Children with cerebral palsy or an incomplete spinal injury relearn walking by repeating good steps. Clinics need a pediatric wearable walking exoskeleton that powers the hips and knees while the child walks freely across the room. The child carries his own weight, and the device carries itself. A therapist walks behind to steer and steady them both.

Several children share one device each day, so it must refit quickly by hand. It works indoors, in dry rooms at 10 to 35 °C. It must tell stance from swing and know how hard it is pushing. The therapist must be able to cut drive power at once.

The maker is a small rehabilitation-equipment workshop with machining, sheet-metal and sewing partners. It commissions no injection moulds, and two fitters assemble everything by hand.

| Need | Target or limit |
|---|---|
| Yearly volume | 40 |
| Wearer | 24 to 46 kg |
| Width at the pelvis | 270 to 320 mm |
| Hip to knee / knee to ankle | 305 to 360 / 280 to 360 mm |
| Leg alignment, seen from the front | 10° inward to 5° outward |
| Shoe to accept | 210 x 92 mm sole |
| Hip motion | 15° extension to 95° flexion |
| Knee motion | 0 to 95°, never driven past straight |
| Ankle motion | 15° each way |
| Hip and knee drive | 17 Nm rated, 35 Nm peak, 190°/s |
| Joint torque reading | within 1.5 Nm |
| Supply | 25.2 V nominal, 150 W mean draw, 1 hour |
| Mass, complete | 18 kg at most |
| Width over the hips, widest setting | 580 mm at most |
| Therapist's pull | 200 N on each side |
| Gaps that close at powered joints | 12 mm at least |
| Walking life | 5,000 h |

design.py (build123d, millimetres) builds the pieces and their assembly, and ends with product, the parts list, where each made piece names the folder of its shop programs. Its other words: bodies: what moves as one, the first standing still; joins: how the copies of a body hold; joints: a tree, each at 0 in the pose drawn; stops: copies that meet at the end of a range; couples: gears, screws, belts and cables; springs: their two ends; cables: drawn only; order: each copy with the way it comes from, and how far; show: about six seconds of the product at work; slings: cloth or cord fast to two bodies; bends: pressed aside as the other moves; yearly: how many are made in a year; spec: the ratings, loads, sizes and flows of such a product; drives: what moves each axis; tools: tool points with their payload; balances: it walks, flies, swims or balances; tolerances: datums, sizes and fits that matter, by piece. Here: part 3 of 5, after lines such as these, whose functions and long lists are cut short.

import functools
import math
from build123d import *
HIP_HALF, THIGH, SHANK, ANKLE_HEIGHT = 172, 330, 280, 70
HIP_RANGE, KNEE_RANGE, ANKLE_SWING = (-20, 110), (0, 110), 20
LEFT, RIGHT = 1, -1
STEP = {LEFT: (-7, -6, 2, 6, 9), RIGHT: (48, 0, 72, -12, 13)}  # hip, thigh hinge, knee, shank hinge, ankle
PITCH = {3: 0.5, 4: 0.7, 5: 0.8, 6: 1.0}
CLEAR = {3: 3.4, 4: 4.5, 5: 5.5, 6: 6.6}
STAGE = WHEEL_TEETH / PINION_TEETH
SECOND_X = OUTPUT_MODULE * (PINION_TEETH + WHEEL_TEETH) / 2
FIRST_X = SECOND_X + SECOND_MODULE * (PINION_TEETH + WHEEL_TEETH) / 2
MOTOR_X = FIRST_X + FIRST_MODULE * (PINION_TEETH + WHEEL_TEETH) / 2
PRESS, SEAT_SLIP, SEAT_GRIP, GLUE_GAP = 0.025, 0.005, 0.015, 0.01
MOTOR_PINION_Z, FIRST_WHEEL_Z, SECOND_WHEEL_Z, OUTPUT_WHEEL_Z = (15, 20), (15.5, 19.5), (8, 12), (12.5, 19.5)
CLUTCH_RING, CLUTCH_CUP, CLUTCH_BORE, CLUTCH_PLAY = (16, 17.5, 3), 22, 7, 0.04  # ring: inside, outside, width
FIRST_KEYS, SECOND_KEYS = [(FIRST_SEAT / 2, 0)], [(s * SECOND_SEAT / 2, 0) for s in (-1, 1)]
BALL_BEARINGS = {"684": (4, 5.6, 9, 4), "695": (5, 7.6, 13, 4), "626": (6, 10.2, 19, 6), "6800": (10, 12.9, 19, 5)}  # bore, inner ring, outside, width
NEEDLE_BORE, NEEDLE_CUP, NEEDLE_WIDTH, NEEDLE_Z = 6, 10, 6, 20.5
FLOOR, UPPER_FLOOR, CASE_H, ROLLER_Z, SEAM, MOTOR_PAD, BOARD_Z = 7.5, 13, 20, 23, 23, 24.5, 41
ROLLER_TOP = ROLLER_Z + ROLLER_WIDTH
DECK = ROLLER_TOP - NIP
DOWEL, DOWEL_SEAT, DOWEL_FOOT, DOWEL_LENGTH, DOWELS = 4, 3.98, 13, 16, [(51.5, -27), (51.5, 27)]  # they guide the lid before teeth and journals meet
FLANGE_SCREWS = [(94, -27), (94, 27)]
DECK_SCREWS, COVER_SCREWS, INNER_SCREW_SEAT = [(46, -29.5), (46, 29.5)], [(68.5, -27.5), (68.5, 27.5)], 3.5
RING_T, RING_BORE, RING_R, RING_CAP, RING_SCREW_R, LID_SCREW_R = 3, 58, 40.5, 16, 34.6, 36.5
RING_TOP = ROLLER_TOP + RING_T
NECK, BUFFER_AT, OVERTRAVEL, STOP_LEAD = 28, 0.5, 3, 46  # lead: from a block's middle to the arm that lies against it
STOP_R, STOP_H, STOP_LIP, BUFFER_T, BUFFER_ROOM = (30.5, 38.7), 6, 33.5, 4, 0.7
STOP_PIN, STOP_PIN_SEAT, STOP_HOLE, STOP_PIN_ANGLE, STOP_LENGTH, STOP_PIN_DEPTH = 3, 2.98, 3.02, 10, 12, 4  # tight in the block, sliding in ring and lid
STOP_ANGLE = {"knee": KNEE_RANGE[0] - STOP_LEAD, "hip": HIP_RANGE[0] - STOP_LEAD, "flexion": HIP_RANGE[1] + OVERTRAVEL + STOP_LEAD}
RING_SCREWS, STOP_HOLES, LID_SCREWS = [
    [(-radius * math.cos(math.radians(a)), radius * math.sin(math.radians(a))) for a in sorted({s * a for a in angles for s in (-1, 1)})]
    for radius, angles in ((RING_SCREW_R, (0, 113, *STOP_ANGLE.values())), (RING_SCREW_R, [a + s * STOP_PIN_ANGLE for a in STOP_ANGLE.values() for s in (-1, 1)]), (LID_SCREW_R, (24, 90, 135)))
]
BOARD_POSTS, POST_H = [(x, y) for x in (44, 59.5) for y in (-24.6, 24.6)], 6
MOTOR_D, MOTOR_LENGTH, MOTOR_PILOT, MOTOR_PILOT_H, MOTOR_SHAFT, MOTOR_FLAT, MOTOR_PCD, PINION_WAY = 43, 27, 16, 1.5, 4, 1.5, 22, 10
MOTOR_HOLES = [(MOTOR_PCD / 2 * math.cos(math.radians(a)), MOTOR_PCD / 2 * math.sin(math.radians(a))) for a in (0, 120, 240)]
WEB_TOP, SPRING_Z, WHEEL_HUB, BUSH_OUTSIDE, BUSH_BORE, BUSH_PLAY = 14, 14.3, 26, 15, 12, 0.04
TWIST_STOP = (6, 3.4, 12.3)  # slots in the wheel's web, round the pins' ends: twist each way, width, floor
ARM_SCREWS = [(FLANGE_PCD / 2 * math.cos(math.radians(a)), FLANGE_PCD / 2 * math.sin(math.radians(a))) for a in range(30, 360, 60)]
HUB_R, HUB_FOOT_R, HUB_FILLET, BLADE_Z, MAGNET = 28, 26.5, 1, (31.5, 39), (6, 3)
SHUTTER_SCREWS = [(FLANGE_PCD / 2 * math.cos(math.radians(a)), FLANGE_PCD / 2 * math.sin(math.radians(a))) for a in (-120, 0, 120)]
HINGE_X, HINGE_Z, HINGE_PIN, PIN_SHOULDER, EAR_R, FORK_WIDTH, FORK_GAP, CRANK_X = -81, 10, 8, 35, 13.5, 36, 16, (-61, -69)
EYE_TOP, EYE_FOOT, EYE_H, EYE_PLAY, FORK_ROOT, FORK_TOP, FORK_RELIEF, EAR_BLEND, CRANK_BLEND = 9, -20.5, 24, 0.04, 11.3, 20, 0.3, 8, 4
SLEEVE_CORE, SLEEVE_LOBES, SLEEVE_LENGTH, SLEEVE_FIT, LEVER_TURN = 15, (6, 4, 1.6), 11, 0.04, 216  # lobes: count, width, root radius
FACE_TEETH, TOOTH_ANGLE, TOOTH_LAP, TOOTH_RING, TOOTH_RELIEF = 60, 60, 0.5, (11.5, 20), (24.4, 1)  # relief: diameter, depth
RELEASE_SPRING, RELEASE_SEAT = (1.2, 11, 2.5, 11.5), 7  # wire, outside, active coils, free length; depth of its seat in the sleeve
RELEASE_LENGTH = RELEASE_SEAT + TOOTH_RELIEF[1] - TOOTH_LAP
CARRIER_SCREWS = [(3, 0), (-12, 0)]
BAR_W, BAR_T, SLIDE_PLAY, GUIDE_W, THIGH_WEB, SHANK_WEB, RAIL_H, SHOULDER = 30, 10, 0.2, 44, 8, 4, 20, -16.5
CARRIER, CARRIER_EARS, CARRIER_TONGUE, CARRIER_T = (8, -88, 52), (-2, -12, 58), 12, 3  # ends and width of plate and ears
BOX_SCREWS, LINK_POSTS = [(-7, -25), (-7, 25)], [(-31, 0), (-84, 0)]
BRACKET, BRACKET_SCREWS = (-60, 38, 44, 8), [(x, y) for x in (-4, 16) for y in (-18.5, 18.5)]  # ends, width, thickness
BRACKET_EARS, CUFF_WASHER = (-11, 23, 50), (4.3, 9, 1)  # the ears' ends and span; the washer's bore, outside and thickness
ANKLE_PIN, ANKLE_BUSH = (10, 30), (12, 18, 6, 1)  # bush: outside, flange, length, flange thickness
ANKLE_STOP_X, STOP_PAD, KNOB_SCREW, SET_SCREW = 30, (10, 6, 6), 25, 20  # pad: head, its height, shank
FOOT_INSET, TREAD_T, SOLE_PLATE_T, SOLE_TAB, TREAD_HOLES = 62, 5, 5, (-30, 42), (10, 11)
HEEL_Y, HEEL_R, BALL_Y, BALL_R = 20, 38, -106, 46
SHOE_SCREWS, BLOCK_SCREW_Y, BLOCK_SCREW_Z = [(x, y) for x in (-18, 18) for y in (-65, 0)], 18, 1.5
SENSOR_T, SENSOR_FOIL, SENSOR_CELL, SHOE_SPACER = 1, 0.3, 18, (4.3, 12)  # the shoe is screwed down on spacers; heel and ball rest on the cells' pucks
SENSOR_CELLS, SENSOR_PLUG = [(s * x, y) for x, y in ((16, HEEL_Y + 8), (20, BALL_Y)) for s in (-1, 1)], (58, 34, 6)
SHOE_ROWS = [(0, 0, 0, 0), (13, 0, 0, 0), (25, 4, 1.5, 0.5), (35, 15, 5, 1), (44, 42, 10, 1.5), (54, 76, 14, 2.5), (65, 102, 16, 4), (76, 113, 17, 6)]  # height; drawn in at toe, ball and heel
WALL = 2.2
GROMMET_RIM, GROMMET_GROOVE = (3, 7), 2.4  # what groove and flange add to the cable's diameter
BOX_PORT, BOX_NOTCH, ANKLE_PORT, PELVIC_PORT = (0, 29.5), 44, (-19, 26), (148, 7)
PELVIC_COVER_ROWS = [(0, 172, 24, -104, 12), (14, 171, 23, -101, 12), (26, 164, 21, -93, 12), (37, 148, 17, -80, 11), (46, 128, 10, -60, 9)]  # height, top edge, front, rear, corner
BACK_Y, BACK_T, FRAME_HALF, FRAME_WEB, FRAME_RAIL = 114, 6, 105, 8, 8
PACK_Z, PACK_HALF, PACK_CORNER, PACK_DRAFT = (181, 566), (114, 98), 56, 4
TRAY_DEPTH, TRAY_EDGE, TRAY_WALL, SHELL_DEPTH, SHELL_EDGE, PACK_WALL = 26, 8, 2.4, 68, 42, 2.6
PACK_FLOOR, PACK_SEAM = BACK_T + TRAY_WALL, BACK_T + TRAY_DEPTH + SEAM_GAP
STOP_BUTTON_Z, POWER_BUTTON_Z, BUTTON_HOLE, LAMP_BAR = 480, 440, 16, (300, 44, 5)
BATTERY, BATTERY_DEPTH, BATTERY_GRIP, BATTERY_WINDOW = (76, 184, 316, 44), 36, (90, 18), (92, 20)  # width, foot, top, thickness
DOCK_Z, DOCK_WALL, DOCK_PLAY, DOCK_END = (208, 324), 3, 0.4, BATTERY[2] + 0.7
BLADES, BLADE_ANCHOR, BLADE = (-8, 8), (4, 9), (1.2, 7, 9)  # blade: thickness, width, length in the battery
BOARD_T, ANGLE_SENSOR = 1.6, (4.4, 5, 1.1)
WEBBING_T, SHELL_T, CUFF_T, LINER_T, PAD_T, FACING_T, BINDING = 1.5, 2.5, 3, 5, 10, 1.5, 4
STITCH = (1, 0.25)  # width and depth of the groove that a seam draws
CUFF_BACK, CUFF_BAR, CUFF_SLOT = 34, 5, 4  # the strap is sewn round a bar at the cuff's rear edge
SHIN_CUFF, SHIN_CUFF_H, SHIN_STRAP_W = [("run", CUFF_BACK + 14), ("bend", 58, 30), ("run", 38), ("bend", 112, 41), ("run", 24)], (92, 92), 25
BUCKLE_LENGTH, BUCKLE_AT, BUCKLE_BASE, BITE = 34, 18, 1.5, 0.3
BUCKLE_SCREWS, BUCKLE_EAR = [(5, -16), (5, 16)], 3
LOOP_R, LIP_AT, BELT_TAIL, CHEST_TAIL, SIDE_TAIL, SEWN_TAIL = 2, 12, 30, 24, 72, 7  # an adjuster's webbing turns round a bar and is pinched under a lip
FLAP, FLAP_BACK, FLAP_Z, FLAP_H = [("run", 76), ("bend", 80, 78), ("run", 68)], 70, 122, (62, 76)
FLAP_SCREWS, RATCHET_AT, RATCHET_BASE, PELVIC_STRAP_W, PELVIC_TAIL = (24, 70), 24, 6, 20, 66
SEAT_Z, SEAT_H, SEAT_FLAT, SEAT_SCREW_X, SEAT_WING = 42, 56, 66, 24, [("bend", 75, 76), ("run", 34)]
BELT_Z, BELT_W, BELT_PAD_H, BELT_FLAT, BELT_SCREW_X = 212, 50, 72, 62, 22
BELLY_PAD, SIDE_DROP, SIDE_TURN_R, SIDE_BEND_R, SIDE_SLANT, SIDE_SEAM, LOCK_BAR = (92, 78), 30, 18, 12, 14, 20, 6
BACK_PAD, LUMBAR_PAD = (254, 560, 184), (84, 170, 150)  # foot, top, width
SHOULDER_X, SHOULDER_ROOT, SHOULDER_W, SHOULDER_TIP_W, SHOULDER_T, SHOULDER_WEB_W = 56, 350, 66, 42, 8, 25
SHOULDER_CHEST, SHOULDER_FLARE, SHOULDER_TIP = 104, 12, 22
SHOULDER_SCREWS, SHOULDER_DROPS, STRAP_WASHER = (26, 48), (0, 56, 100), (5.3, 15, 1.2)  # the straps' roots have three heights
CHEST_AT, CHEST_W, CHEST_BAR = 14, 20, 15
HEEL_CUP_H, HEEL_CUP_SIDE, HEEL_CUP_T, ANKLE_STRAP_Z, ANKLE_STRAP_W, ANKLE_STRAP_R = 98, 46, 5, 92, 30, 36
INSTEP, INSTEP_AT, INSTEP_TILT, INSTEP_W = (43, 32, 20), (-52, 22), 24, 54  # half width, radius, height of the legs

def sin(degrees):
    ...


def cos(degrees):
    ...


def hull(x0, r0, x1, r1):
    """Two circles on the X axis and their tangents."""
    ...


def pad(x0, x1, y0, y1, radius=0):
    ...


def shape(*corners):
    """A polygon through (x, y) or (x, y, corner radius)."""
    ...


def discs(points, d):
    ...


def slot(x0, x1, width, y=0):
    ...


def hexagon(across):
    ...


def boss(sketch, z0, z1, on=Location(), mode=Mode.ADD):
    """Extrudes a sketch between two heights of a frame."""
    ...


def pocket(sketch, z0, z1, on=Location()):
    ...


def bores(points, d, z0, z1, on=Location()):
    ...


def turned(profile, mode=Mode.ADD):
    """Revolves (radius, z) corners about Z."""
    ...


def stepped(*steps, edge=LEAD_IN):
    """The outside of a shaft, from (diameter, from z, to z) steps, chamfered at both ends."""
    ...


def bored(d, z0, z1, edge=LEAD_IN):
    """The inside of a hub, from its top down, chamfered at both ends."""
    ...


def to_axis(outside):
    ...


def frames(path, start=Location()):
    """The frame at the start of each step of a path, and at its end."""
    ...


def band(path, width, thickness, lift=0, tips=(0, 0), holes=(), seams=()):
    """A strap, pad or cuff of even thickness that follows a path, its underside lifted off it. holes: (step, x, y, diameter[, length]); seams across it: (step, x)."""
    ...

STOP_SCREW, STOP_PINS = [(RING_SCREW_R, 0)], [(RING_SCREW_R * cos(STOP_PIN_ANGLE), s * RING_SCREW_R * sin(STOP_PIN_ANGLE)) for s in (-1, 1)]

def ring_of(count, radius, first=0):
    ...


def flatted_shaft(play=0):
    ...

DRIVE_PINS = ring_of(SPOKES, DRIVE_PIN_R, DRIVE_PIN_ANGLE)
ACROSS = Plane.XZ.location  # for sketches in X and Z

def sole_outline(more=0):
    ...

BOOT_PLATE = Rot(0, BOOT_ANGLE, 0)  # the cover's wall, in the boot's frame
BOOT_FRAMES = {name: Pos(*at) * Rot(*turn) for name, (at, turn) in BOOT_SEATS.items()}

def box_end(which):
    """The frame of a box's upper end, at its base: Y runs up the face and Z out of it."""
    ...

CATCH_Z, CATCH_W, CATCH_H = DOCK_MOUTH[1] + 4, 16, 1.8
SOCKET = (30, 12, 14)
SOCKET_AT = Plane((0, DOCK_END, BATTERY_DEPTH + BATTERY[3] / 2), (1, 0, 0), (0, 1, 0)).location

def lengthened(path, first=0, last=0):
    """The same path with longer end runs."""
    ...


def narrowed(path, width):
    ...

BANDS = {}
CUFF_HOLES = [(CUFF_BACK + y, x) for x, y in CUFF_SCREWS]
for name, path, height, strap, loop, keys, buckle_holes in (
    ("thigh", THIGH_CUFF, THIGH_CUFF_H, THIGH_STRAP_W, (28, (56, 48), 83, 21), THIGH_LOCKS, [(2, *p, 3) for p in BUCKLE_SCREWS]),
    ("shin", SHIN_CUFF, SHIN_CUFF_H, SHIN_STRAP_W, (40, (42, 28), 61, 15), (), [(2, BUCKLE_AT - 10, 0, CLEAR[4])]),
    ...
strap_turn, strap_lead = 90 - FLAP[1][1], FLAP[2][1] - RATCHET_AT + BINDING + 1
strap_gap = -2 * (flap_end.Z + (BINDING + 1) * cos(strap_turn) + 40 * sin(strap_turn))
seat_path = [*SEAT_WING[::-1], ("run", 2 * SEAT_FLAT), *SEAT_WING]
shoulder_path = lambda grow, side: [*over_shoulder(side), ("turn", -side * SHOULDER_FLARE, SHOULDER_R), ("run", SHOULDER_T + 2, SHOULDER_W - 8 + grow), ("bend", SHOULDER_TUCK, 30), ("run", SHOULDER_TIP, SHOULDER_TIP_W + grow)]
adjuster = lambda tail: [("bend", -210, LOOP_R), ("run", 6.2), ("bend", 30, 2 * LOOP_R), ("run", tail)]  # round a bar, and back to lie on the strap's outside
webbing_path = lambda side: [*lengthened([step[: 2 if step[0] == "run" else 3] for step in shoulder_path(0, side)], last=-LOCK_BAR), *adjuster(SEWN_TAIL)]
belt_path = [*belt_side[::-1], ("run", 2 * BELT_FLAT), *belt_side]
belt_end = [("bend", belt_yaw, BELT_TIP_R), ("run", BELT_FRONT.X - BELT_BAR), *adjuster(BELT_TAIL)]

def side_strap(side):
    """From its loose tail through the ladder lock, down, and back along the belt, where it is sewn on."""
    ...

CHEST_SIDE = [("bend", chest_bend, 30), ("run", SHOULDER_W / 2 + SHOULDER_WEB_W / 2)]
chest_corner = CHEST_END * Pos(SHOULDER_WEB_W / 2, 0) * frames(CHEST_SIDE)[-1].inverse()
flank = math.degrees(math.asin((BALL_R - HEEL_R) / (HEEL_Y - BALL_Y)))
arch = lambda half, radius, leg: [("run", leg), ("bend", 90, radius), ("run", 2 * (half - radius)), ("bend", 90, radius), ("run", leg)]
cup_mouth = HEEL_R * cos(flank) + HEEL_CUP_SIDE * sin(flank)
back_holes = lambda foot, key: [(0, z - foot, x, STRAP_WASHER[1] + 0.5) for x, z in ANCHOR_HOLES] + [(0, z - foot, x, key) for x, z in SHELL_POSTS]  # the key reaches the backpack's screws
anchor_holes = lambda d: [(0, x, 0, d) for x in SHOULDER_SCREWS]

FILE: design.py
BANDS |= {
    "pelvic_flap": dict(path=narrowed(FLAP, FLAP_H[1]), width=FLAP_H[0], thickness=SHELL_T, tips=(12, 32), holes=[(0, x, 0, CLEAR[4]) for x in FLAP_SCREWS] + [(2, RATCHET_AT - 10, 0, CLEAR[4])]),
    "pelvic_pad": dict(path=narrowed(lengthened(FLAP, BINDING, BINDING), FLAP_H[1] + 2 * BINDING), width=FLAP_H[0] + 2 * BINDING, thickness=PAD_T, lift=SHELL_T, tips=(14, 35), holes=[(0, x + BINDING, 0, 10) for x in FLAP_SCREWS] + [(2, RATCHET_AT - 10, 0, 10)]),
    "pelvic_strap": dict(path=[("run", strap_lead), ("bend", strap_turn, 40), ("run", strap_gap), ("bend", strap_turn, 40), ("run", strap_lead + RATCHET_AT + PELVIC_TAIL)], width=PELVIC_STRAP_W, thickness=2, lift=-RATCHET_BASE - 2, tips=(0, 4)),
    "seat_band": dict(path=seat_path, width=SEAT_H, thickness=SHELL_T, tips=(24, 24), holes=[(2, seat_path[2][1] / 2 + s * SEAT_SCREW_X, 0, CLEAR[4]) for s in (-1, 1)]),
    "seat_pad": dict(path=lengthened(seat_path, BINDING, BINDING), width=SEAT_H + 2 * BINDING, thickness=PAD_T, lift=SHELL_T, tips=(28, 28), holes=[(2, seat_path[2][1] / 2 + s * SEAT_SCREW_X, 0, 10) for s in (-1, 1)]),
    "belly_belt": dict(path=[*belt_end[::-1], *belt_path, *belt_end], width=BELT_W, thickness=WEBBING_T, holes=[(len(belt_end) + 4, BELT_FLAT + s * BELT_SCREW_X, 0, CLEAR[5]) for s in (-1, 1)]),
    "belt_pad": dict(path=belt_path, width=BELT_PAD_H, thickness=PAD_T, lift=WEBBING_T, tips=(24, 24), holes=[(4, BELT_FLAT + s * BELT_SCREW_X, 0, STRAP_WASHER[1] + 2) for s in (-1, 1)]),
    "belly_pad": dict(path=[("run", BELLY_PAD[0])], width=BELLY_PAD[1], thickness=SHOULDER_T, lift=WEBBING_T, tips=(16, 16)),
    "back_pad": dict(path=[("run", BACK_PAD[1] - BACK_PAD[0], BACK_PAD[2] - 8)], width=BACK_PAD[2], thickness=PAD_T, tips=(20, 44), holes=back_holes(BACK_PAD[0], 11)),
    "back_facing": dict(path=[("run", BACK_PAD[1] - BACK_PAD[0] - 2 * BINDING, BACK_PAD[2] - 8 - 2 * BINDING)], width=BACK_PAD[2] - 2 * BINDING, thickness=FACING_T, lift=PAD_T, tips=(16, 40), holes=back_holes(BACK_PAD[0] + BINDING, 6)),
    "lumbar_pad": dict(path=[("run", LUMBAR_PAD[1] - LUMBAR_PAD[0])], width=LUMBAR_PAD[2], thickness=PAD_T, tips=(20, 20)),
    "chest_strap": dict(path=[*adjuster(CHEST_TAIL)[::-1], ("run", chest_corner.position.X - CHEST_BAR), *CHEST_SIDE], width=CHEST_W, thickness=WEBBING_T),
    "heel_cup": dict(path=[("run", HEEL_CUP_SIDE), ("bend", 180 - 2 * flank, HEEL_R), ("run", HEEL_CUP_SIDE)], width=HEEL_CUP_H, thickness=HEEL_CUP_T, lift=-HEEL_CUP_T, tips=(14, 14)),
    "ankle_strap": dict(path=[("run", 26), ("bend", 90 + flank, ANKLE_STRAP_R), ("run", 2 * (cup_mouth + (HEEL_CUP_T - ANKLE_STRAP_R) * cos(flank))), ("bend", 90 + flank, ANKLE_STRAP_R), ("run", 26)], width=ANKLE_STRAP_W, thickness=3, lift=-3, tips=(4, 4)),
    "instep_pad": dict(path=arch(*INSTEP), width=INSTEP_W, thickness=LINER_T, lift=-LINER_T, tips=(12, 12)),
    "instep_strap": dict(path=arch(*INSTEP), width=SHIN_STRAP_W, thickness=WEBBING_T, lift=-LINER_T - WEBBING_T, tips=(3, 3)),
}
for name, side in (("left", LEFT), ("right", RIGHT)):
    BANDS[f"{name}_shoulder_webbing"] = dict(path=webbing_path(side), width=SHOULDER_WEB_W, thickness=WEBBING_T, holes=anchor_holes(CLEAR[5]), seams=[(4, SHOULDER_CHEST - x) for x in (24, 28)])
    BANDS[f"{name}_side_strap"] = dict(path=side_strap(side), width=SHOULDER_WEB_W, thickness=WEBBING_T, tips=(3, 0))
    BANDS[f"{name}_shoulder_pad"] = dict(path=shoulder_path(0, side), width=SHOULDER_W, thickness=SHOULDER_T, lift=WEBBING_T + FACING_T, tips=(10, 8), holes=anchor_holes(STRAP_WASHER[1] + 1))
    BANDS[f"{name}_shoulder_facing"] = dict(path=shoulder_path(-2 * BINDING, side), width=SHOULDER_W - 2 * BINDING, thickness=FACING_T, lift=WEBBING_T, tips=(8, 6), holes=anchor_holes(STRAP_WASHER[1] + 1))


def make_thigh_cuff():
    return band(**BANDS["thigh_cuff"])


def make_thigh_liner():
    return band(**BANDS["thigh_liner"])


def make_thigh_strap():
    return band(**BANDS["thigh_strap"])


def make_shin_cuff():
    return band(**BANDS["shin_cuff"])


def make_shin_liner():
    return band(**BANDS["shin_liner"])


def make_shin_strap():
    return band(**BANDS["shin_strap"])


def make_pelvic_flap():
    return band(**BANDS["pelvic_flap"])


def make_pelvic_pad():
    return band(**BANDS["pelvic_pad"])


def make_pelvic_strap():
    return band(**BANDS["pelvic_strap"])


def make_seat_band():
    return band(**BANDS["seat_band"])


def make_seat_pad():
    return band(**BANDS["seat_pad"])


def make_belly_belt():
    """Two rows of stitches draw grooves along its outside."""
    belt, (width, depth) = BANDS["belly_belt"], STITCH
    row = frames(belt["path"])[len(belt_end)] * band(belt_path, width, 2 * depth, -depth)
    with BuildPart() as part:
        add(band(**belt))
        add([Pos(0, s * BELT_W / 6) * row for s in (-1, 1)], mode=Mode.SUBTRACT)
    return part.part


def make_belt_pad():
    return band(**BANDS["belt_pad"])


def make_belly_pad():
    return band(**BANDS["belly_pad"])


def make_left_side_strap():
    return band(**BANDS["left_side_strap"])


def make_right_side_strap():
    return band(**BANDS["right_side_strap"])


def make_back_pad():
    return band(**BANDS["back_pad"])


def make_back_facing():
    return band(**BANDS["back_facing"])


def make_lumbar_pad():
    return band(**BANDS["lumbar_pad"])


def make_left_shoulder_webbing():
    return band(**BANDS["left_shoulder_webbing"])


def make_right_shoulder_webbing():
    return band(**BANDS["right_shoulder_webbing"])


def make_chest_strap():
    return band(**BANDS["chest_strap"])


def make_heel_cup():
    return band(**BANDS["heel_cup"])


def make_ankle_strap():
    return band(**BANDS["ankle_strap"])


def make_instep_pad():
    return band(**BANDS["instep_pad"])


def make_instep_strap():
    return band(**BANDS["instep_strap"])


def make_left_shoulder_pad():
    return band(**BANDS["left_shoulder_pad"])


def make_left_shoulder_facing():
    return band(**BANDS["left_shoulder_facing"])


def make_right_shoulder_pad():
    return band(**BANDS["right_shoulder_pad"])


def make_right_shoulder_facing():
    return band(**BANDS["right_shoulder_facing"])


# Bought parts

HEADS = {  # diameter, height, key
    "ISO4762": {3: (5.5, 3, 2.5), 4: (7, 4, 3), 5: (8.5, 5, 4), 6: (10, 6, 5)},
    "ISO7380": {3: (5.7, 1.65, 2), 4: (7.6, 2.2, 2.5), 5: (9.5, 2.75, 3)},
    "ISO10642": {3: (6.72, 1.86, 2), 4: (8.96, 2.48, 2.5), 5: (11.2, 3.1, 3), 6: (13.44, 3.72, 4)},
    "ISO4026": {6: (6, 0, 3)},
}
TIP = 0.12  # chamfer of a screw's tip, in diameters


def screw(standard, d, length):
    head, high, key = HEADS[standard][d]
    r, top = head / 2, high * (standard in ("ISO4762", "ISO7380"))
    crown = {"ISO4762": [(d / 2, 0), (r, 0), (r, 0.9 * high), (0.9 * r, high)], "ISO7380": [(d / 2, 0), (r, 0), (r, 0.15 * high), (0.85 * r, 0.6 * high), (0.62 * key, high)], "ISO10642": [(d / 2, -high), (r, 0)], "ISO4026": [(r, 0)]}[standard]
    with BuildPart() as part:
        turned(to_axis([(d / 2 - TIP * d, -length), (d / 2, TIP * d - length), *crown]))
        pocket(hexagon(key), top - 0.45 * d, top)
    return part.part


def tube(inside, outside, z0, z1):
    with BuildPart() as part:
        boss(discs([(0, 0)], outside), z0, z1)
        if inside:
            bores([(0, 0)], inside, z0, z1)
    return part.part


def dowel(d, length):
    with BuildPart() as part:
        turned(to_axis(stepped((d, 0, length), edge=d / 10)))
    return part.part


def grommet(d):
    """Its middle plane is z = 0."""
    groove, flange, half = (d + GROMMET_RIM[0]) / 2, (d + GROMMET_RIM[1]) / 2, GROMMET_GROOVE / 2
    side = [(d / 2, half + 2), (flange, half + 2, 1.2), (flange, half), (groove, half)]
    with BuildPart() as part:
        turned(side + [(r, -z, *more) for r, z, *more in side[::-1]])
    return part.part


def inner_ring(name):
    bore, ring, _, width = BALL_BEARINGS[name]
    return tube(bore, ring, 0, width)


def outer_ring(name):
    _, ring, outside, width = BALL_BEARINGS[name]
    with BuildPart() as part:
        turned(stepped((outside, 0, width)) + [(ring / 2 + 0.2, width), (ring / 2 + 0.2, 0)])
    return part.part


def make_tolerance_ring():
    inside, outside, width = CLUTCH_RING
    with BuildPart() as part:
        turned(stepped((outside + PRESS, 0, width), edge=0.5) + [((inside - PRESS) / 2, z) for z in (width, 0)])
    return part.part


MOTOR_FLANGE, MOTOR_TAB, MOTOR_SHAFT_END = 6, 28, MOTOR_PINION_Z[0] - MOTOR_PAD

def make_motor_stator():
    with BuildPart() as part:
        turned([(2.3, -MOTOR_PILOT_H), (MOTOR_PILOT / 2, -MOTOR_PILOT_H), (MOTOR_PILOT / 2, 0), (MOTOR_D / 2, 0), (MOTOR_D / 2, MOTOR_FLANGE), (17, MOTOR_FLANGE), (17, MOTOR_LENGTH - 4), (2.05, MOTOR_LENGTH - 4), (2.05, 0), (2.3, 0)])
        boss(pad(-MOTOR_TAB, -MOTOR_D / 2 + 4, -10, 10), 3, MOTOR_FLANGE + 1)
        bores(MOTOR_HOLES, 3, 0, 5.5)
    return part.part


def make_motor_rotor():
    r, top = MOTOR_D / 2, MOTOR_LENGTH
    with BuildPart() as part:
        turned([(0, -4), (MOTOR_SHAFT / 2, -4), (MOTOR_SHAFT / 2, top - 3), (17.4, top - 3), (17.4, MOTOR_FLANGE + 2), (r, MOTOR_FLANGE + 2), (r, top - 1.5), (r - 1.5, top), (0, top)])
        boss(flatted_shaft(), MOTOR_SHAFT_END, -4)
    return part.part


def make_angle_sensor():
    with BuildPart() as part:
        boss(pad(-ANGLE_SENSOR[0] / 2, ANGLE_SENSOR[0] / 2, -ANGLE_SENSOR[1] / 2, ANGLE_SENSOR[1] / 2), -ANGLE_SENSOR[2], 0)
    return part.part


def make_standoff():
    with BuildPart() as part:
        boss(hexagon(5.5), 0, POST_H)
        boss(discs([(0, 0)], 3), -6, 0)
        bores([(0, 0)], 3, 1, POST_H)
    return part.part


def shoulder_screw(length):
    """ISO 7379, 8 mm shoulder, M6."""
    with BuildPart() as part:
        turned(to_axis(stepped((6, -length - 11, -length), (HINGE_PIN - 0.03, -length, 0), (13, 0, 5.5), edge=0.6)))
        pocket(hexagon(4), 2, 5.5)
    return part.part


def make_clamp_lever(stud=0):
    """With an M6 nut, or with a stud of the given length."""
    foot = [(3 - 6 * TIP, -stud), (3, 6 * TIP - stud), (3, 0)] if stud else []
    with BuildPart() as part:
        turned(to_axis([*foot, (6, 0), (6, 8), (7, 9), (7, 24), (5, 27)]))
        with Locations(Pos(0, 0, 22.5) * Rot(0, -15, 0) * Pos(19, 0, 0)):
            Box(38, 9, 6)
        fillet(part.edges().filter_by(GeomType.LINE).filter_by(lambda e: e.length > 25), 2)
        if not stud:
            bores([(0, 0)], 6, 0, 12)
    return part.part


def make_ankle_bush():
    outside, flange, length, thick = ANKLE_BUSH
    with BuildPart() as part:
        turned(stepped((outside, -length, 0), (flange, 0, thick), edge=0.2) + bored(ANKLE_PIN[0] + 0.05, -length, thick, 0.2))
    return part.part


def make_stop_knob():
    with BuildPart() as part:
        turned(to_axis([(3 - 6 * TIP, -KNOB_SCREW), (3, 6 * TIP - KNOB_SCREW), (3, 0), (6, 0), (10, 4), (10, 12), (8, 14)]))
        bores(ring_of(8, 11), 4, 0, 14)
    return part.part


def make_stop_pad():
    head, height, shank = STOP_PAD
    with BuildPart() as part:
        turned(to_axis(stepped((shank, -shank, 0), (head, 0, height), edge=0.5)))
    return part.part


def shoe_form(wall=0):
    rows = [(z - wall * (k < len(SHOE_ROWS) - 1), *more) for k, (z, *more) in enumerate(SHOE_ROWS)][bool(wall) :]
    return [Pos(0, 0, z) * Rot(0, 0, 90) * hull(BALL_Y + toe - ball, BALL_R - ball - wall, HEEL_Y, HEEL_R - heel - wall) for z, toe, ball, heel in rows]


def make_shoe():
    with BuildPart() as part:
        loft(shoe_form())
        loft(shoe_form(3), mode=Mode.SUBTRACT)
        with BuildSketch(Plane.XY.offset(SHOE_ROWS[1][0] - 4), mode=Mode.PRIVATE) as welt:  # the seam between sole and upper
            add(sole_outline(2))
            add(sole_outline(-1), mode=Mode.SUBTRACT)
        extrude(welt.sketch, 1, mode=Mode.SUBTRACT)
        bores(SHOE_SCREWS, 4, 0, 8)
        bores([(x, y) for x in (-11, 0, 11) for y in (-122, -104)], 2.5, 30, 60)
    return part.part


def sole_sensor(side):
    """A foil with a puck on each cell, and a tail that ends in a socket behind the ankle block."""
    x, y, height = SENSOR_PLUG
    with BuildPart() as part:
        boss(sole_outline(), 0, SENSOR_FOIL)
        boss(pad(0, side * x, y - 4, y + 4), 0, SENSOR_FOIL)
        bores(SHOE_SCREWS, SHOE_SPACER[1] + 1, 0, SENSOR_FOIL)
        boss(discs(SENSOR_CELLS, SENSOR_CELL), 0, SENSOR_T)
        boss(pad(side * x - 7, side * x + 7, y - 4, y + 4, 1), 0, height)
    return part.part


def release_root(mode):
    """Where a buckle holds its release."""
    boss(pad(13, 15, -4, 4), -8, -6.5, mode=mode)
    boss(pad(12, 16, -5, 5), -6.5, -5, mode=mode)


def buckle(width, ears=()):
    """A cuff's buckle lies under z = 0, on the cuff's outside. It has ears for two screws, or a nut for one."""
    with BuildPart() as part:
        boss(pad(10 * bool(ears), BUCKLE_LENGTH, -width / 2 - 3, width / 2 + 3, 4), -8, 0)
        pocket(pad(BUCKLE_AT, BUCKLE_LENGTH, -width / 2, width / 2), BITE - WEBBING_T - BUCKLE_BASE, -BITE - BUCKLE_BASE)
        pocket(pad(BUCKLE_LENGTH - 9, BUCKLE_LENGTH - 5, -width / 2, width / 2), -8, -BITE - BUCKLE_BASE)
        if ears:
            boss(pad(0, BUCKLE_AT, -width / 2 - 3, width / 2 + 3, 4), -BUCKLE_EAR, 0)
            bores(ears, CLEAR[3], -BUCKLE_EAR, 0)
        else:
            bores([(BUCKLE_AT - 10, 0)], 4, -7, 0)
        release_root(Mode.SUBTRACT)
    return part.part


def make_buckle_release():
    with BuildPart() as part:
        boss(pad(-6, BUCKLE_AT + 5, -10, 10, 3), -12, -8)
        fillet(part.edges().group_by(Axis.Z)[0], 1.5)
        release_root(Mode.ADD)
    return part.part


def make_ratchet_buckle():
    top = -RATCHET_BASE - 6
    with BuildPart() as part:
        boss(pad(RATCHET_AT - 20, RATCHET_AT + 36, -PELVIC_STRAP_W / 2 - 4, PELVIC_STRAP_W / 2 + 4, 7), top, 0)
        boss(shape((RATCHET_AT - 12, top), (RATCHET_AT - 16, top - 7, 2), (RATCHET_AT + 22, top - 4, 6), (RATCHET_AT + 30, top)), -7, 7, ACROSS)
        pocket(slot(RATCHET_AT - 6, RATCHET_AT + 16, 7), top - 8, top)  # the lever is an open loop
        pocket(pad(RATCHET_AT - 20, RATCHET_AT + 36, -PELVIC_STRAP_W / 2, PELVIC_STRAP_W / 2), BITE - RATCHET_BASE - 2, -RATCHET_BASE - BITE)
        bores([(RATCHET_AT - 10, 0)], 4, -RATCHET_BASE - BITE, 0)
    return part.part


def strap_lock(bar, width, parted=False):
    """A frame with a bar and a lip for the webbing at each end; a parted one is two halves that click together."""
    end, outside, lip = bar + LIP_AT + 2.5, -2 * LOOP_R - WEBBING_T - 1.5, BITE - WEBBING_T - 0.1
    with BuildPart() as part:
        boss(pad(-end, end, -width / 2 - 4, width / 2 + 4, 3), outside, WEBBING_T - 0.2)
        fillet(part.edges().group_by(Axis.Z)[0], 1.5)
        for s in (-1, 1):
            pocket(pad(s * (bar - LOOP_R - WEBBING_T - 0.5), s * 2 * end, -width / 2, width / 2), outside, WEBBING_T)
            boss(discs([(s * bar, -LOOP_R)], 2 * LOOP_R - 0.2), -width / 2 - 1, width / 2 + 1, ACROSS)
            boss(pad(s * (end - 5), s * end, -width / 2 - 1, width / 2 + 1), outside + 1.5, lip)
            boss(pad(s * (end - 5), s * end, -width / 2 - 4, width / 2 + 4), WEBBING_T - BITE, WEBBING_T + 0.6)
        if parted:
            pocket(pad(-0.4, 0.4, -width, width), outside, outside + 1.5)
    return part.part


def make_strap_slider():
    """Its jaws grip the shoulder webbing's edges, over z = 0; the chest strap passes under them."""
    jaw = SHOULDER_WEB_W / 2 - BITE
    with BuildPart() as part:
        boss(pad(-15, 15, -jaw - 4, jaw + 4, 3), -WEBBING_T - 3, WEBBING_T - 0.2)
        pocket(pad(-15, 15, -jaw, jaw), 0, WEBBING_T)
        pocket(pad(-CHEST_W / 2 - 2.5, CHEST_W / 2 + 2.5, -2 * jaw, 2 * jaw), BITE - WEBBING_T, 0)
        for x in (-5, 5):
            pocket(pad(x - 3, x + 3, -9, 9), -10, 0)
    return part.part


def make_battery():
    width, foot, top, thick = BATTERY
    back = BATTERY_DEPTH + thick
    with BuildPart() as part:
        boss(pad(-width / 2, width / 2, BATTERY_DEPTH, back, 5), -top, -foot, ACROSS)
        chamfer(part.edges().group_by(Axis.Y)[-1], 2)
        boss(pad(-BATTERY_GRIP[0] / 2, BATTERY_GRIP[0] / 2, PACK_Z[0] - 9, PACK_Z[0] + BATTERY_GRIP[1], 8), PACK_SEAM + 1, back + 8)
        boss(shape((CATCH_Z, back), (CATCH_Z, back + DOCK_PLAY + CATCH_H), (CATCH_Z + 8, back)), -CATCH_W / 2, CATCH_W / 2, Plane.YZ.location)
        boss(pad(-CATCH_W / 2 - 4, CATCH_W / 2 + 4, PACK_Z[0] - 6, PACK_Z[0] + 8, 4), back + 8, back + 11)  # this button draws the catch back
        for x in BLADES:
            pocket(blade_section(x), -BLADE[2] - 1, 0, SOCKET_AT)
    return part.part


def blade_section(x=0, wings=0):
    return pad(x - BLADE[0] / 2, x + BLADE[0] / 2, -BLADE[1] / 2 - wings, BLADE[1] / 2 + wings)


def make_socket_blade():
    with BuildPart() as part:
        boss(blade_section(), -BLADE[2], SOCKET[2] + 6)
        boss(blade_section(wings=1), *BLADE_ANCHOR)
    return part.part


def make_battery_socket():
    with BuildPart() as part:
        boss(pad(-SOCKET[0] / 2, SOCKET[0] / 2, -SOCKET[1] / 2, SOCKET[1] / 2), 0, SOCKET[2])
        boss(pad(-SOCKET[0] / 2 - 4, SOCKET[0] / 2 + 4, -SOCKET[1] / 2 - 2, SOCKET[1] / 2 + 2), DOCK_Z[1] - DOCK_END, SOCKET[2] - 3)
        for x in BLADES:
            pocket(blade_section(x), 0, SOCKET[2])
            pocket(blade_section(x, wings=1), *BLADE_ANCHOR)
    return part.part


def button(*head):
    with BuildPart() as part:
        turned(to_axis([(7, -34), (7, -14), (BUTTON_HOLE / 2, -14), (BUTTON_HOLE / 2, 0), *head]))
    return part.part


def make_panel_nut():
    with BuildPart() as part:
        boss(hexagon(19), 0, 3)
        bores([(0, 0)], BUTTON_HOLE, 0, 3)
    return part.part


def make_lamp_bar():
    with BuildPart() as part:
        boss(slot(-LAMP_BAR[1] / 2, LAMP_BAR[1] / 2, LAMP_BAR[2]), 0, PACK_WALL)
        boss(pad(-LAMP_BAR[1] / 2 - 7, LAMP_BAR[1] / 2 + 7, -7, 7, 2), -4, 0)
    return part.part


# Where each copy lies, on which body, and in which order it goes on
# Screws into metal, the ankle's set screw among them, take medium threadlocker; the locks of slides and hinges stay dry.

PLACES, BODIES, JOINS, JOINTS, COUPLES, STOPS, BENDS, SPRINGS, DRIVES, CABLES = {}, {"trunk": []}, [], [], [], [], [], [], [], []
UP, DOWN, FLIP = (0, 0, 1), (0, 0, -1), Rot(180, 0, 0)


def point(frame, *local):
    return [round(v, 4) for v in (frame * Pos(*local)).position]


def way(frame, *local):
    return [round(v, 6) for v in ((frame * Pos(*local)).position - frame.position).normalized()]


def facing(origin, x_dir, z_dir):
    return Plane(origin, x_dir, z_dir).location


def spots(frame, points, z=0, turn=Location()):
    return [frame * Pos(*p, z) * turn for p in points]


class Bench:
    """A sub-assembly and its steps."""

    def __init__(self, name=None):
        self.name, self.steps = name, []

    def copies(self, piece, body, places):
        names = []
        for place in places if isinstance(places, list) else [places]:
            PLACES.setdefault(piece, []).append(place)
            names.append(f"{piece}-{len(PLACES[piece])}")
        BODIES.setdefault(body, []).extend(names)
        return names

    def put(self, piece, body, places, come=UP, travel=40, join=(), **more):
        """Copies that come from a direction in their own frame. join: (other copy or copies, how)."""
        names = self.copies(piece, body, places)
        self.steps.append({"put": names, **(more or {"from": way(PLACES[piece][-1], *come), "travel": travel})})
        if join:
            JOINS.extend([name, other, join[1]] for name in names for other in (join[0] if isinstance(join[0], list) else [join[0]]))
        return names[0]

    def unit(self, pieces, bodies, place, come=UP, travel=40, others=None):
        """The parts of one bought unit. others: where the second piece lies, if not at the same place."""
        names = self.copies(pieces[0], bodies[0], place) + self.copies(pieces[1], bodies[1], others or place)
        self.steps.append({"put": names, "from": way(place, *come), "travel": travel})
        return names

    def take(self, other, frame, come=UP, travel=60):
        self.steps += [{"group": other.name, "steps": other.steps}, {"put": ["@" + other.name], "from": way(frame, *come), "travel": travel}]


def joint(name, kind, on, moves, frame, axis, span=None, now=0, **more):
    JOINTS.append({"name": name, "type": kind, "on": on, "moves": moves, "at": point(frame, 0, 0, 0), "axis": way(frame, *axis), **({"range": [round(v - now, 2) for v in span]} if span else {}), **more})


def leg_frames(side, height):
    hip, thigh_tilt, knee, shank_tilt, ankle = STEP[side]
    f = {"hip": facing((side * HIP_HALF, 0, height), (0, 0, 1), (side, 0, 0))}
    f["hip arm"] = f["hip"] * Rot(0, 0, -side * hip)
    f["thigh"] = f["hip arm"] * Pos(HINGE_X, 0, HINGE_Z) * Rot(0, thigh_tilt, 0) * Pos(0, 0, -HINGE_Z)
    f["knee"] = f["thigh"] * Pos(-THIGH - HINGE_X, 0, 0)
    f["knee arm"] = f["knee"] * Rot(0, 0, side * knee)
    f["shank"] = f["knee arm"] * Pos(HINGE_X, 0, HINGE_Z) * Rot(0, shank_tilt, 0) * Pos(0, 0, -HINGE_Z)
    f["ankle"] = f["shank"] * Pos(-SHANK - HINGE_X, 0, 0)
    f["block"] = f["ankle"] * Rot(0, 0, -side * ankle)
    f["foot"] = f["block"] * facing((-ANKLE_HEIGHT, 0, -FOOT_INSET), (0, 0, side), (1, 0, 0))
    return f


HIP_HEIGHT = -min(point(leg_frames(LEFT, 0)["foot"], x, y + y0, 0)[2] for y0, r in ((HEEL_Y, HEEL_R), (BALL_Y, BALL_R)) for x, y in ring_of(24, r))
LEGS = {side: leg_frames(side, HIP_HEIGHT) for side in (LEFT, RIGHT)}
BACK = facing((0, BACK_Y, HIP_HEIGHT), (-1, 0, 0), (0, 1, 0))
HAND = {LEFT: "left", RIGHT: "right"}
RATED, PEAK, SPEED = 17, 35, 190  # 3.2 A, 7 A and 4,860 rpm, at 36.9 mNm an ampere, through 151.7 to 1


def drive(side, which, body):
    """Builds one drive module and returns its bench and its output arm."""
    name, at, out = f"{HAND[side]} {which}", LEGS[side][which], LEGS[side][which + " arm"]
    sense, now = (-side, STEP[side][0]) if which == "hip" else (side, STEP[side][2])
    arm, second, first, rotor = (f"{name} {part}" for part in ("arm", "second shaft", "first shaft", "rotor"))
    turn = {second: (SECOND_X, 1), first: (FIRST_X, 2), rotor: (MOTOR_X, 3)}
    spin = {b: at * Pos(x, 0) * Rot(0, 0, sense * now * (-STAGE) ** k % 360) for b, (x, k) in turn.items()}
    bench, output, lid_bench, motor_bench = (Bench(f"{name} {part}") for part in ("drive", "output", "lid", "motor"))

    def bearing(aside, size, x, z, turning, come, holder):
        """A ball bearing that is tight on its shaft, or in the case."""
        rings = aside.unit([f"Bearing {size} outer ring", f"Bearing {size} inner ring"], [body, turning], at * Pos(x, 0, z), come, 25)
        JOINS.append([rings[0] if holder == case else rings[1], holder, "press"])

    case = bench.put("Gear case", body, at)
    bench.put("Lid dowel", body, spots(at, DOWELS, DOWEL_FOOT), travel=15, join=(case, "press"))
    bearing(bench, "695", FIRST_X, FLOOR - BALL_BEARINGS["695"][3], first, UP, case)
    gears = {}
    for part, turning, come, keys, span, size, z in (("Second", second, DOWN, SECOND_KEYS, SECOND_WHEEL_Z, "626", FLOOR - BALL_BEARINGS["626"][3]), ("First", first, UP, FIRST_KEYS, FIRST_WHEEL_Z, "684", CASE_H)):
        shaft_bench = Bench(turning + " and wheel")
        shaft = shaft_bench.put(f"{part} pinion shaft", turning, spin[turning])
        gears[turning] = shaft, shaft_bench.put(f"{part} wheel", turning, spin[turning], come, 25, (shaft, "press") if turning == second else ())
        if turning == first:
            clutch = Bench(f"{name} clutch")
            hub = clutch.put("Clutch hub", first, spin[first], join=(shaft, "press"))
            clutch.put("Tolerance ring", first, spin[first] * Pos(0, 0, span[0]), DOWN, 10, ([hub, gears[first][1]], "press"))
            shaft_bench.take(clutch, at, travel=25)
        shaft_bench.put("Round key", turning, spots(spin[turning], keys, span[0]), come, 15, (shaft, "glue"))
        bearing(shaft_bench, size, turn[turning][0], z, turning, come, shaft)
        bench.take(shaft_bench, at, travel=30)  # each shaft goes in alone and is turned into mesh; teeth and bush get 4 g of lithium EP grease

    output_shaft = output.put("Output shaft", arm, out)
    pins = [output.put("Drive pin", arm, place, DOWN, 15, (output_shaft, "press")) for place in spots(out, DRIVE_PINS, TWIST_STOP[2] + 0.2)]
    spring = output.put("Torque spring", arm, out * Pos(0, 0, SPRING_Z), DOWN, 25, (pins, "press"))
    wheel_bench = Bench(f"{name} output wheel")
    output_wheel = wheel_bench.put("Output wheel", arm, out)
    wheel_bench.put("Wheel bush", arm, out, travel=20, join=(output_wheel, "press"))
    output.take(wheel_bench, at, DOWN, 25)
    # Retaining compound takes the play out of the spring's lugs. The wheel turns on its bush by the spring's twist, 2.6 degrees at rated torque; here it is one body with the arm
    JOINS.append([spring, output_wheel, "glue"])
    bearing(output, "6800", 0, FLOOR - BALL_BEARINGS["6800"][3], arm, DOWN, output_shaft)
    bench.take(output, at, travel=30)

    lid = lid_bench.put("Case lid", body, at)
    lid_bench.put("Needle bearing", body, at * Pos(SECOND_X, 0, NEEDLE_Z), DOWN, 15, (lid, "press"))
    motor = motor_bench.unit(["Motor stator", "Motor rotor"], [body, rotor], at * Pos(MOTOR_X, 0, MOTOR_PAD), others=[spin[rotor] * Pos(0, 0, MOTOR_PAD)])
    pinion = motor_bench.put("Motor pinion", rotor, spin[rotor], DOWN, 20, (motor[1], "glue"))
    lid_bench.take(motor_bench, at, travel=30)
    lid_bench.put("Countersunk screw M3x8", body, spots(at * Pos(MOTOR_X, 0), MOTOR_HOLES, CASE_H, FLIP), travel=15)
    bench.take(lid_bench, at, travel=30)  # the bell is turned by hand until the pinion drops into mesh
    bench.put("Countersunk screw M3x10", body, spots(at, FLANGE_SCREWS, SEAM), travel=45)
    bench.put("Cap screw M3x25", body, spots(at, DECK_SCREWS, INNER_SCREW_SEAT, FLIP))
    bench.put("Countersunk screw M3x16", body, spots(at, LID_SCREWS, DECK))
    bench.unit(["Crossed roller outer ring", "Crossed roller inner ring"], [body, arm], at * Pos(0, 0, ROLLER_Z), travel=25)
    bench.put("Clamp ring", body, at * Pos(0, 0, ROLLER_TOP), travel=25)
    stops = {end: Rot(0, 0, 180 + sense * STOP_ANGLE[end]) for end in (which, "flexion")}
    taken = [point(turn_to, *STOP_SCREW[0], 0)[:2] for turn_to in stops.values()]
    bench.put("Countersunk screw M3x10", body, spots(at, [p for p in RING_SCREWS if all(math.dist(p, q) > 1 for q in taken)], RING_TOP))
    blocks, buffers = {}, {}
    for end, turn_to in stops.items():
        stop_bench, on_ring = Bench(f"{name} {'flexion' if end == 'flexion' else 'extension'} stop"), at * turn_to * Pos(0, 0, RING_TOP)
        block = blocks[end] = stop_bench.put("Stop block", body, on_ring)
        stop_bench.put("Stop pin", body, spots(on_ring, STOP_PINS, -RING_T - STOP_PIN_DEPTH), DOWN, 15, (block, "press"))
        buffers[end] = stop_bench.put("Stop buffer", body, on_ring * Pos(0, 0, STOP_H / 2) * Rot(180 * ((end == which) != (sense > 0)), 0, 0), (-sin(STOP_LEAD), cos(STOP_LEAD), 0), 10, (block, "glue"))
        bench.take(stop_bench, at, travel=25)
        bench.put("Countersunk screw M3x16", body, spots(on_ring, STOP_SCREW, STOP_H))
    output_arm = bench.put("Output arm", arm, out, travel=60)
    bench.put("Countersunk screw M4x16", arm, spots(out, ARM_SCREWS, BLADE_Z[1]))
    bench.put("Shutter", arm, out, travel=25)
    bench.put("Countersunk screw M3x8", arm, spots(out, SHUTTER_SCREWS, BLADE_Z[1]))
    bench.put("Encoder magnet", arm, out * Pos(0, 0, BLADE_Z[1] - MAGNET[1]), travel=25, join=(output_arm, "glue"))
    board_bench = Bench(f"{name} board")
    bare = board_bench.put("Joint board", body, at * Pos(0, 0, BOARD_Z))
    board_bench.put("Angle sensor", body, at * Pos(0, 0, BOARD_Z), DOWN, 10, (bare, "solder"))
    bench.take(board_bench, at, travel=40)
    bench.put("Button screw M3x6", body, spots(at, BOARD_POSTS, BOARD_Z + BOARD_T), travel=25)

    joint(name, "hinge", body, arm, at, (0, 0, sense), HIP_RANGE if which == "hip" else KNEE_RANGE, now)
    STOPS.append({"joint": name, "at": JOINTS[-1]["range"][0], "between": [output_arm, blocks[which]]})
    BENDS.append([buffers[which], output_arm])
    for turning, driver, between in ((second, name, [gears[second][0], output_wheel]), (first, second, [gears[first][0], gears[second][1]]), (rotor, first, [pinion, gears[first][1]])):
        joint(turning, "hinge", body, turning, spin[turning], (0, 0, sense))
        COUPLES.append({"follows": turning, "drive": driver, "ratio": -STAGE, "between": between})
    DRIVES.append({"joint": name, "by": motor, "rated": RATED, "peak": PEAK, "speed": SPEED, "brake": False})
    return bench, output_arm


def mount_board(bench, piece, body, at, holes):
    bench.put("Standoff", body, spots(at, holes))
    bench.put(piece, body, at * Pos(0, 0, POST_H))
    bench.put("Button screw M3x6", body, spots(at, holes, POST_H + BOARD_T), travel=25)


def cover(bench, piece, body, at, holes, z, screws, seat_z, port=None):
    """A cover with its inserts, screwed on from the inner side. port: (grommet, its place[, the way it comes from])."""
    aside = Bench(piece.lower())
    shell = aside.put(piece, body, at)
    aside.put("Insert M3", body, spots(at, holes, z, FLIP), travel=25, join=(shell, "press"))  # all inserts are set with heat
    if port:
        aside.put(port[0], body, at * port[1], port[2] if len(port) > 2 else way(port[1].inverse(), *DOWN), 35, (shell, "snap"))
    bench.take(aside, at, travel=70)
    bench.put(screws, body, spots(at, holes, seat_z, FLIP))
    return shell


def handed(side, frame):
    """A frame on a left cover, as it lies on this side's cover."""
    plane = Plane(frame)
    return facing(*[(v.X, side * v.Y, v.Z) for v in (plane.origin, plane.x_dir, plane.z_dir)])


def boot_place(side, port):
    return handed(side, BOOT_FRAMES[port]) * BOOT_PLATE.inverse()


def drive_cover(bench, side, which, body, outlet):
    """Its boots go round the cables, and are pressed in from outside."""
    at = LEGS[side][which]
    shell = cover(bench, f"{HAND[side].capitalize()} {which} cover", body, at, COVER_SCREWS, SEAM, "Cap screw M3x25", INNER_SCREW_SEAT)
    for port, piece in (("in", "Loom boot"), ("out", outlet)):
        bench.put(piece, body, at * boot_place(side, port), way(BOOT_PLATE, *UP), 20, (shell, "snap"))


def box_port(side, which):
    """X runs up the box's end, Z out of it."""
    return handed(side, box_end(which) * Pos(*BOX_PORT, -WALL / 2) * Rot(0, 0, 90))


def end_port(side, x, at):
    return facing((x, side * at[0], at[1]), UP, (1, 0, 0))


def pelvic_port(side):
    """In the pelvic cover's sloping rear wall."""
    (_, _, _, foot, _), (z, _, _, rear, _) = PELVIC_COVER_ROWS[:2]
    slope = (rear - foot) / z
    return facing((PELVIC_PORT[0], side * (foot + WALL / 2 + 0.75 * slope * PELVIC_PORT[1]), PELVIC_PORT[1]), (1, 0, 0), (0, -side, slope))


def lay(name, step, frame):
    """The place of a band whose given step starts at the frame."""
    return frame * frames(BANDS[name]["path"])[step].inverse()


def cuff(bench, side, which, body, at, web):
    bracket = at * Pos(0, 0, -web) * FLIP
    bench.put("Cuff bracket", body, bracket)
    bench.put("Countersunk screw M4x14", body, spots(bracket, BRACKET_SCREWS, BRACKET[3]), travel=25)
    start = at * facing((0, -side * CUFF_BACK, -web - BRACKET[3]), (0, side, 0), (0, 0, -1))
    steps, title, aside = frames(BANDS[f"{which}_cuff"]["path"], start), which.capitalize(), Bench(f"{HAND[side]} {which} cuff")
    shell = aside.put(f"{title} cuff", body, start)
    clasp, _ = aside.unit([f"{title} buckle", f"{title} buckle release"], [body, body], steps[2], DOWN, 30)
    if which == "thigh":
        aside.put("Button screw M3x6", body, spots(steps[2], BUCKLE_SCREWS, -BUCKLE_EAR, FLIP), travel=20)
    else:
        aside.put("Button screw M4x8", body, steps[2] * Pos(BUCKLE_AT - 10, 0, CUFF_T), travel=12)
    aside.put(f"{title} liner", body, lay(f"{which}_liner", 1, steps[1]), (-1, 0, 0.2 if which == "shin" else 1), 140, (shell, "glue"))  # hook-and-loop
    aside.put(f"{title} strap", body, steps[2] * Pos(BUCKLE_AT, 0, -BUCKLE_BASE), join=(clasp, "clamp"), in_place="threaded")  # its other end is a loop, sewn shut round the cuff's bar
    bench.take(aside, start, UP, 30)
    bench.put("Lock washer", body, spots(start, CUFF_HOLES, CUFF_T), travel=20)  # the shell is thin, so these give the screws their stretch
    bench.put("Button screw M4x10", body, spots(start, CUFF_HOLES, CUFF_T + CUFF_WASHER[2]), travel=20)


def link_electrics(bench, piece, body, at):
    bench.put("Carrier", body, at * Pos(0, 0, EYE_H))
    bench.put("Button screw M3x8", body, spots(at, CARRIER_SCREWS, EYE_H + CARRIER_T))
    mount_board(bench, piece, body, at * Pos(0, 0, EYE_H + CARRIER_T), LINK_POSTS)


def slide_lock(bench, body, at, locks, seat_z):
    nut = bench.put("Nut plate", body, at * Pos(sum(locks) / 2, 0, BAR_T))
    return nut, [bench.put("Cap screw M5x20", body, at * Pos(x, 0, seat_z) * FLIP) for x in locks]


def tilt_stop(reach):
    """The tilt at which a corner, reach high and HINGE_Z aside, is as high as the fork's root."""
    return math.degrees(math.asin(FORK_ROOT / math.hypot(reach, HINGE_Z)) - math.atan2(reach, HINGE_Z))


TILT_RANGE = (-tilt_stop(EYE_TOP), math.degrees(math.acos(EYE_TOP / math.hypot(FORK_ROOT, HINGE_Z)) - math.atan2(HINGE_Z, FORK_ROOT)))


def hinge(bench, side, name, arm_body, link_body, at, arm, link, now):
    """The lever is in front, so on the right leg the pin's head bears on the sleeve and slides with it."""
    centre, face = at * Pos(HINGE_X, 0, HINGE_Z), (FORK_GAP - EYE_PLAY) / 2 - TOOTH_LAP
    ends, lift = {-1: -FORK_WIDTH / 2, 1: face + SLEEVE_LENGTH}, round(LEVER_TURN / 360 * PITCH[6], 2)
    sleeve_body, lever_body = f"{name} sleeve", f"{name} lever"
    pin_body, lever_at = arm_body if side == LEFT else sleeve_body, centre * facing((0, ends[side], 0), (-1, 0, 0), (0, side, 0))
    spring_seats = [centre * facing((0, y, 0), (1, 0, 0), (0, 1, 0)) for y in (face + RELEASE_SEAT - RELEASE_LENGTH, face + RELEASE_SEAT)]
    spring = bench.put("Release spring", sleeve_body, spring_seats[0], travel=20)
    SPRINGS.append({"copy": spring, "from": [link_body, point(spring_seats[0], 0, 0, 0)], "to": [sleeve_body, point(spring_seats[1], 0, 0, 0)]})
    sleeve = bench.put("Hinge sleeve", sleeve_body, centre * facing((0, face, 0), (1, 0, 0), (0, -1, 0)), DOWN, 20)
    bench.put("Hinge pin", pin_body, centre * facing((0, ends[-side], 0), (1, 0, 0), (0, -side, 0)), travel=50, join=(arm if side == LEFT else sleeve, "glue"))  # retaining compound keeps it from turning with the lever
    lever = bench.put("Clamp lever", lever_body, lever_at, travel=30)
    joint(sleeve_body, "slide", arm_body, sleeve_body, centre, (0, 1, 0), (0, lift), holds_by=[sleeve, link], after={lever_body: LEVER_TURN})
    joint(lever_body, "screw", pin_body, lever_body, lever_at, UP, (0, LEVER_TURN), pitch=PITCH[6])
    STOPS.extend([{"joint": sleeve_body, "at": 0, "between": [sleeve, link]}, {"joint": sleeve_body, "at": lift, "between": [lever, sleeve if side == LEFT else arm]}])
    joint(name, "hinge", arm_body, link_body, centre, (0, 1, 0), TILT_RANGE, now, holds_by=[sleeve, link], after={lever_body: LEVER_TURN, sleeve_body: lift}, lifted=True)
    STOPS.extend({"joint": name, "at": end, "between": [arm, link]} for end in JOINTS[-1]["range"])


def slide(name, on, moves, at, axis, span, now, holds, ends, **more):
    joint(name, "slide", on, moves, at, axis, span, now, holds_by=holds, **more)
    STOPS.extend({"joint": name, "at": end, "between": [screw_copy, holds[1]]} for end, screw_copy in zip(JOINTS[-1]["range"], ends))


def foot(side, body, f):
    bench, at = Bench(body), f["foot"]
    flat, shoe_z = Rot(0, 90 - 90 * side, 0), TREAD_T + SOLE_PLATE_T + SENSOR_T
    sole_plate = bench.put("Foot plate", body, at * Pos(0, 0, TREAD_T + SOLE_PLATE_T / 2) * flat)
    bench.put(f"{HAND[side].capitalize()} sole sensor", body, at * Pos(0, 0, TREAD_T + SOLE_PLATE_T), join=(sole_plate, "glue"))
    bench.put("Shoe spacer", body, spots(at, SHOE_SCREWS, TREAD_T + SOLE_PLATE_T), travel=10, join=(sole_plate, "glue"))
    shoe = bench.put("Shoe", body, at * Pos(0, 0, shoe_z))
    bench.put("Button screw M4x12", body, spots(at, SHOE_SCREWS, TREAD_T, FLIP), travel=20)
    heel = at * facing((HEEL_R * cos(flank), HEEL_Y + HEEL_R * sin(flank), shoe_z + HEEL_CUP_H / 2), (-sin(flank), cos(flank), 0), (-cos(flank), -sin(flank), 0))
    cup = bench.put("Heel cup", body, lay("heel_cup", 1, heel), (cos(flank), 0, -sin(flank)), 110, (shoe, "glue"))
    arch_at = at * facing((INSTEP[0], *INSTEP_AT), (0, -sin(INSTEP_TILT), cos(INSTEP_TILT)), (-1, 0, 0))
    instep = bench.put("Instep pad", body, arch_at, (1, 0, 0), 90, (shoe, "glue"))  # hook-and-loop
    bench.put("Instep strap", body, arch_at, (1, 0, 0), 90, (instep, "sew"))
    mouth = heel * Pos(-HEEL_CUP_SIDE, 0, -HEEL_CUP_T) * Rot(0, 0, 180)
    bench.put("Ankle strap", body, lay("ankle_strap", 1, mouth * Pos(0, ANKLE_STRAP_Z - shoe_z - HEEL_CUP_H / 2)), join=(cup, "sew"), in_place="threaded")  # one end is sewn, the other opens by hook-and-loop
    bench.put("Tread", body, at * Pos(0, 0, TREAD_T / 2) * flat, (0, 0, -side), 20, (sole_plate, "glue"))
    return bench
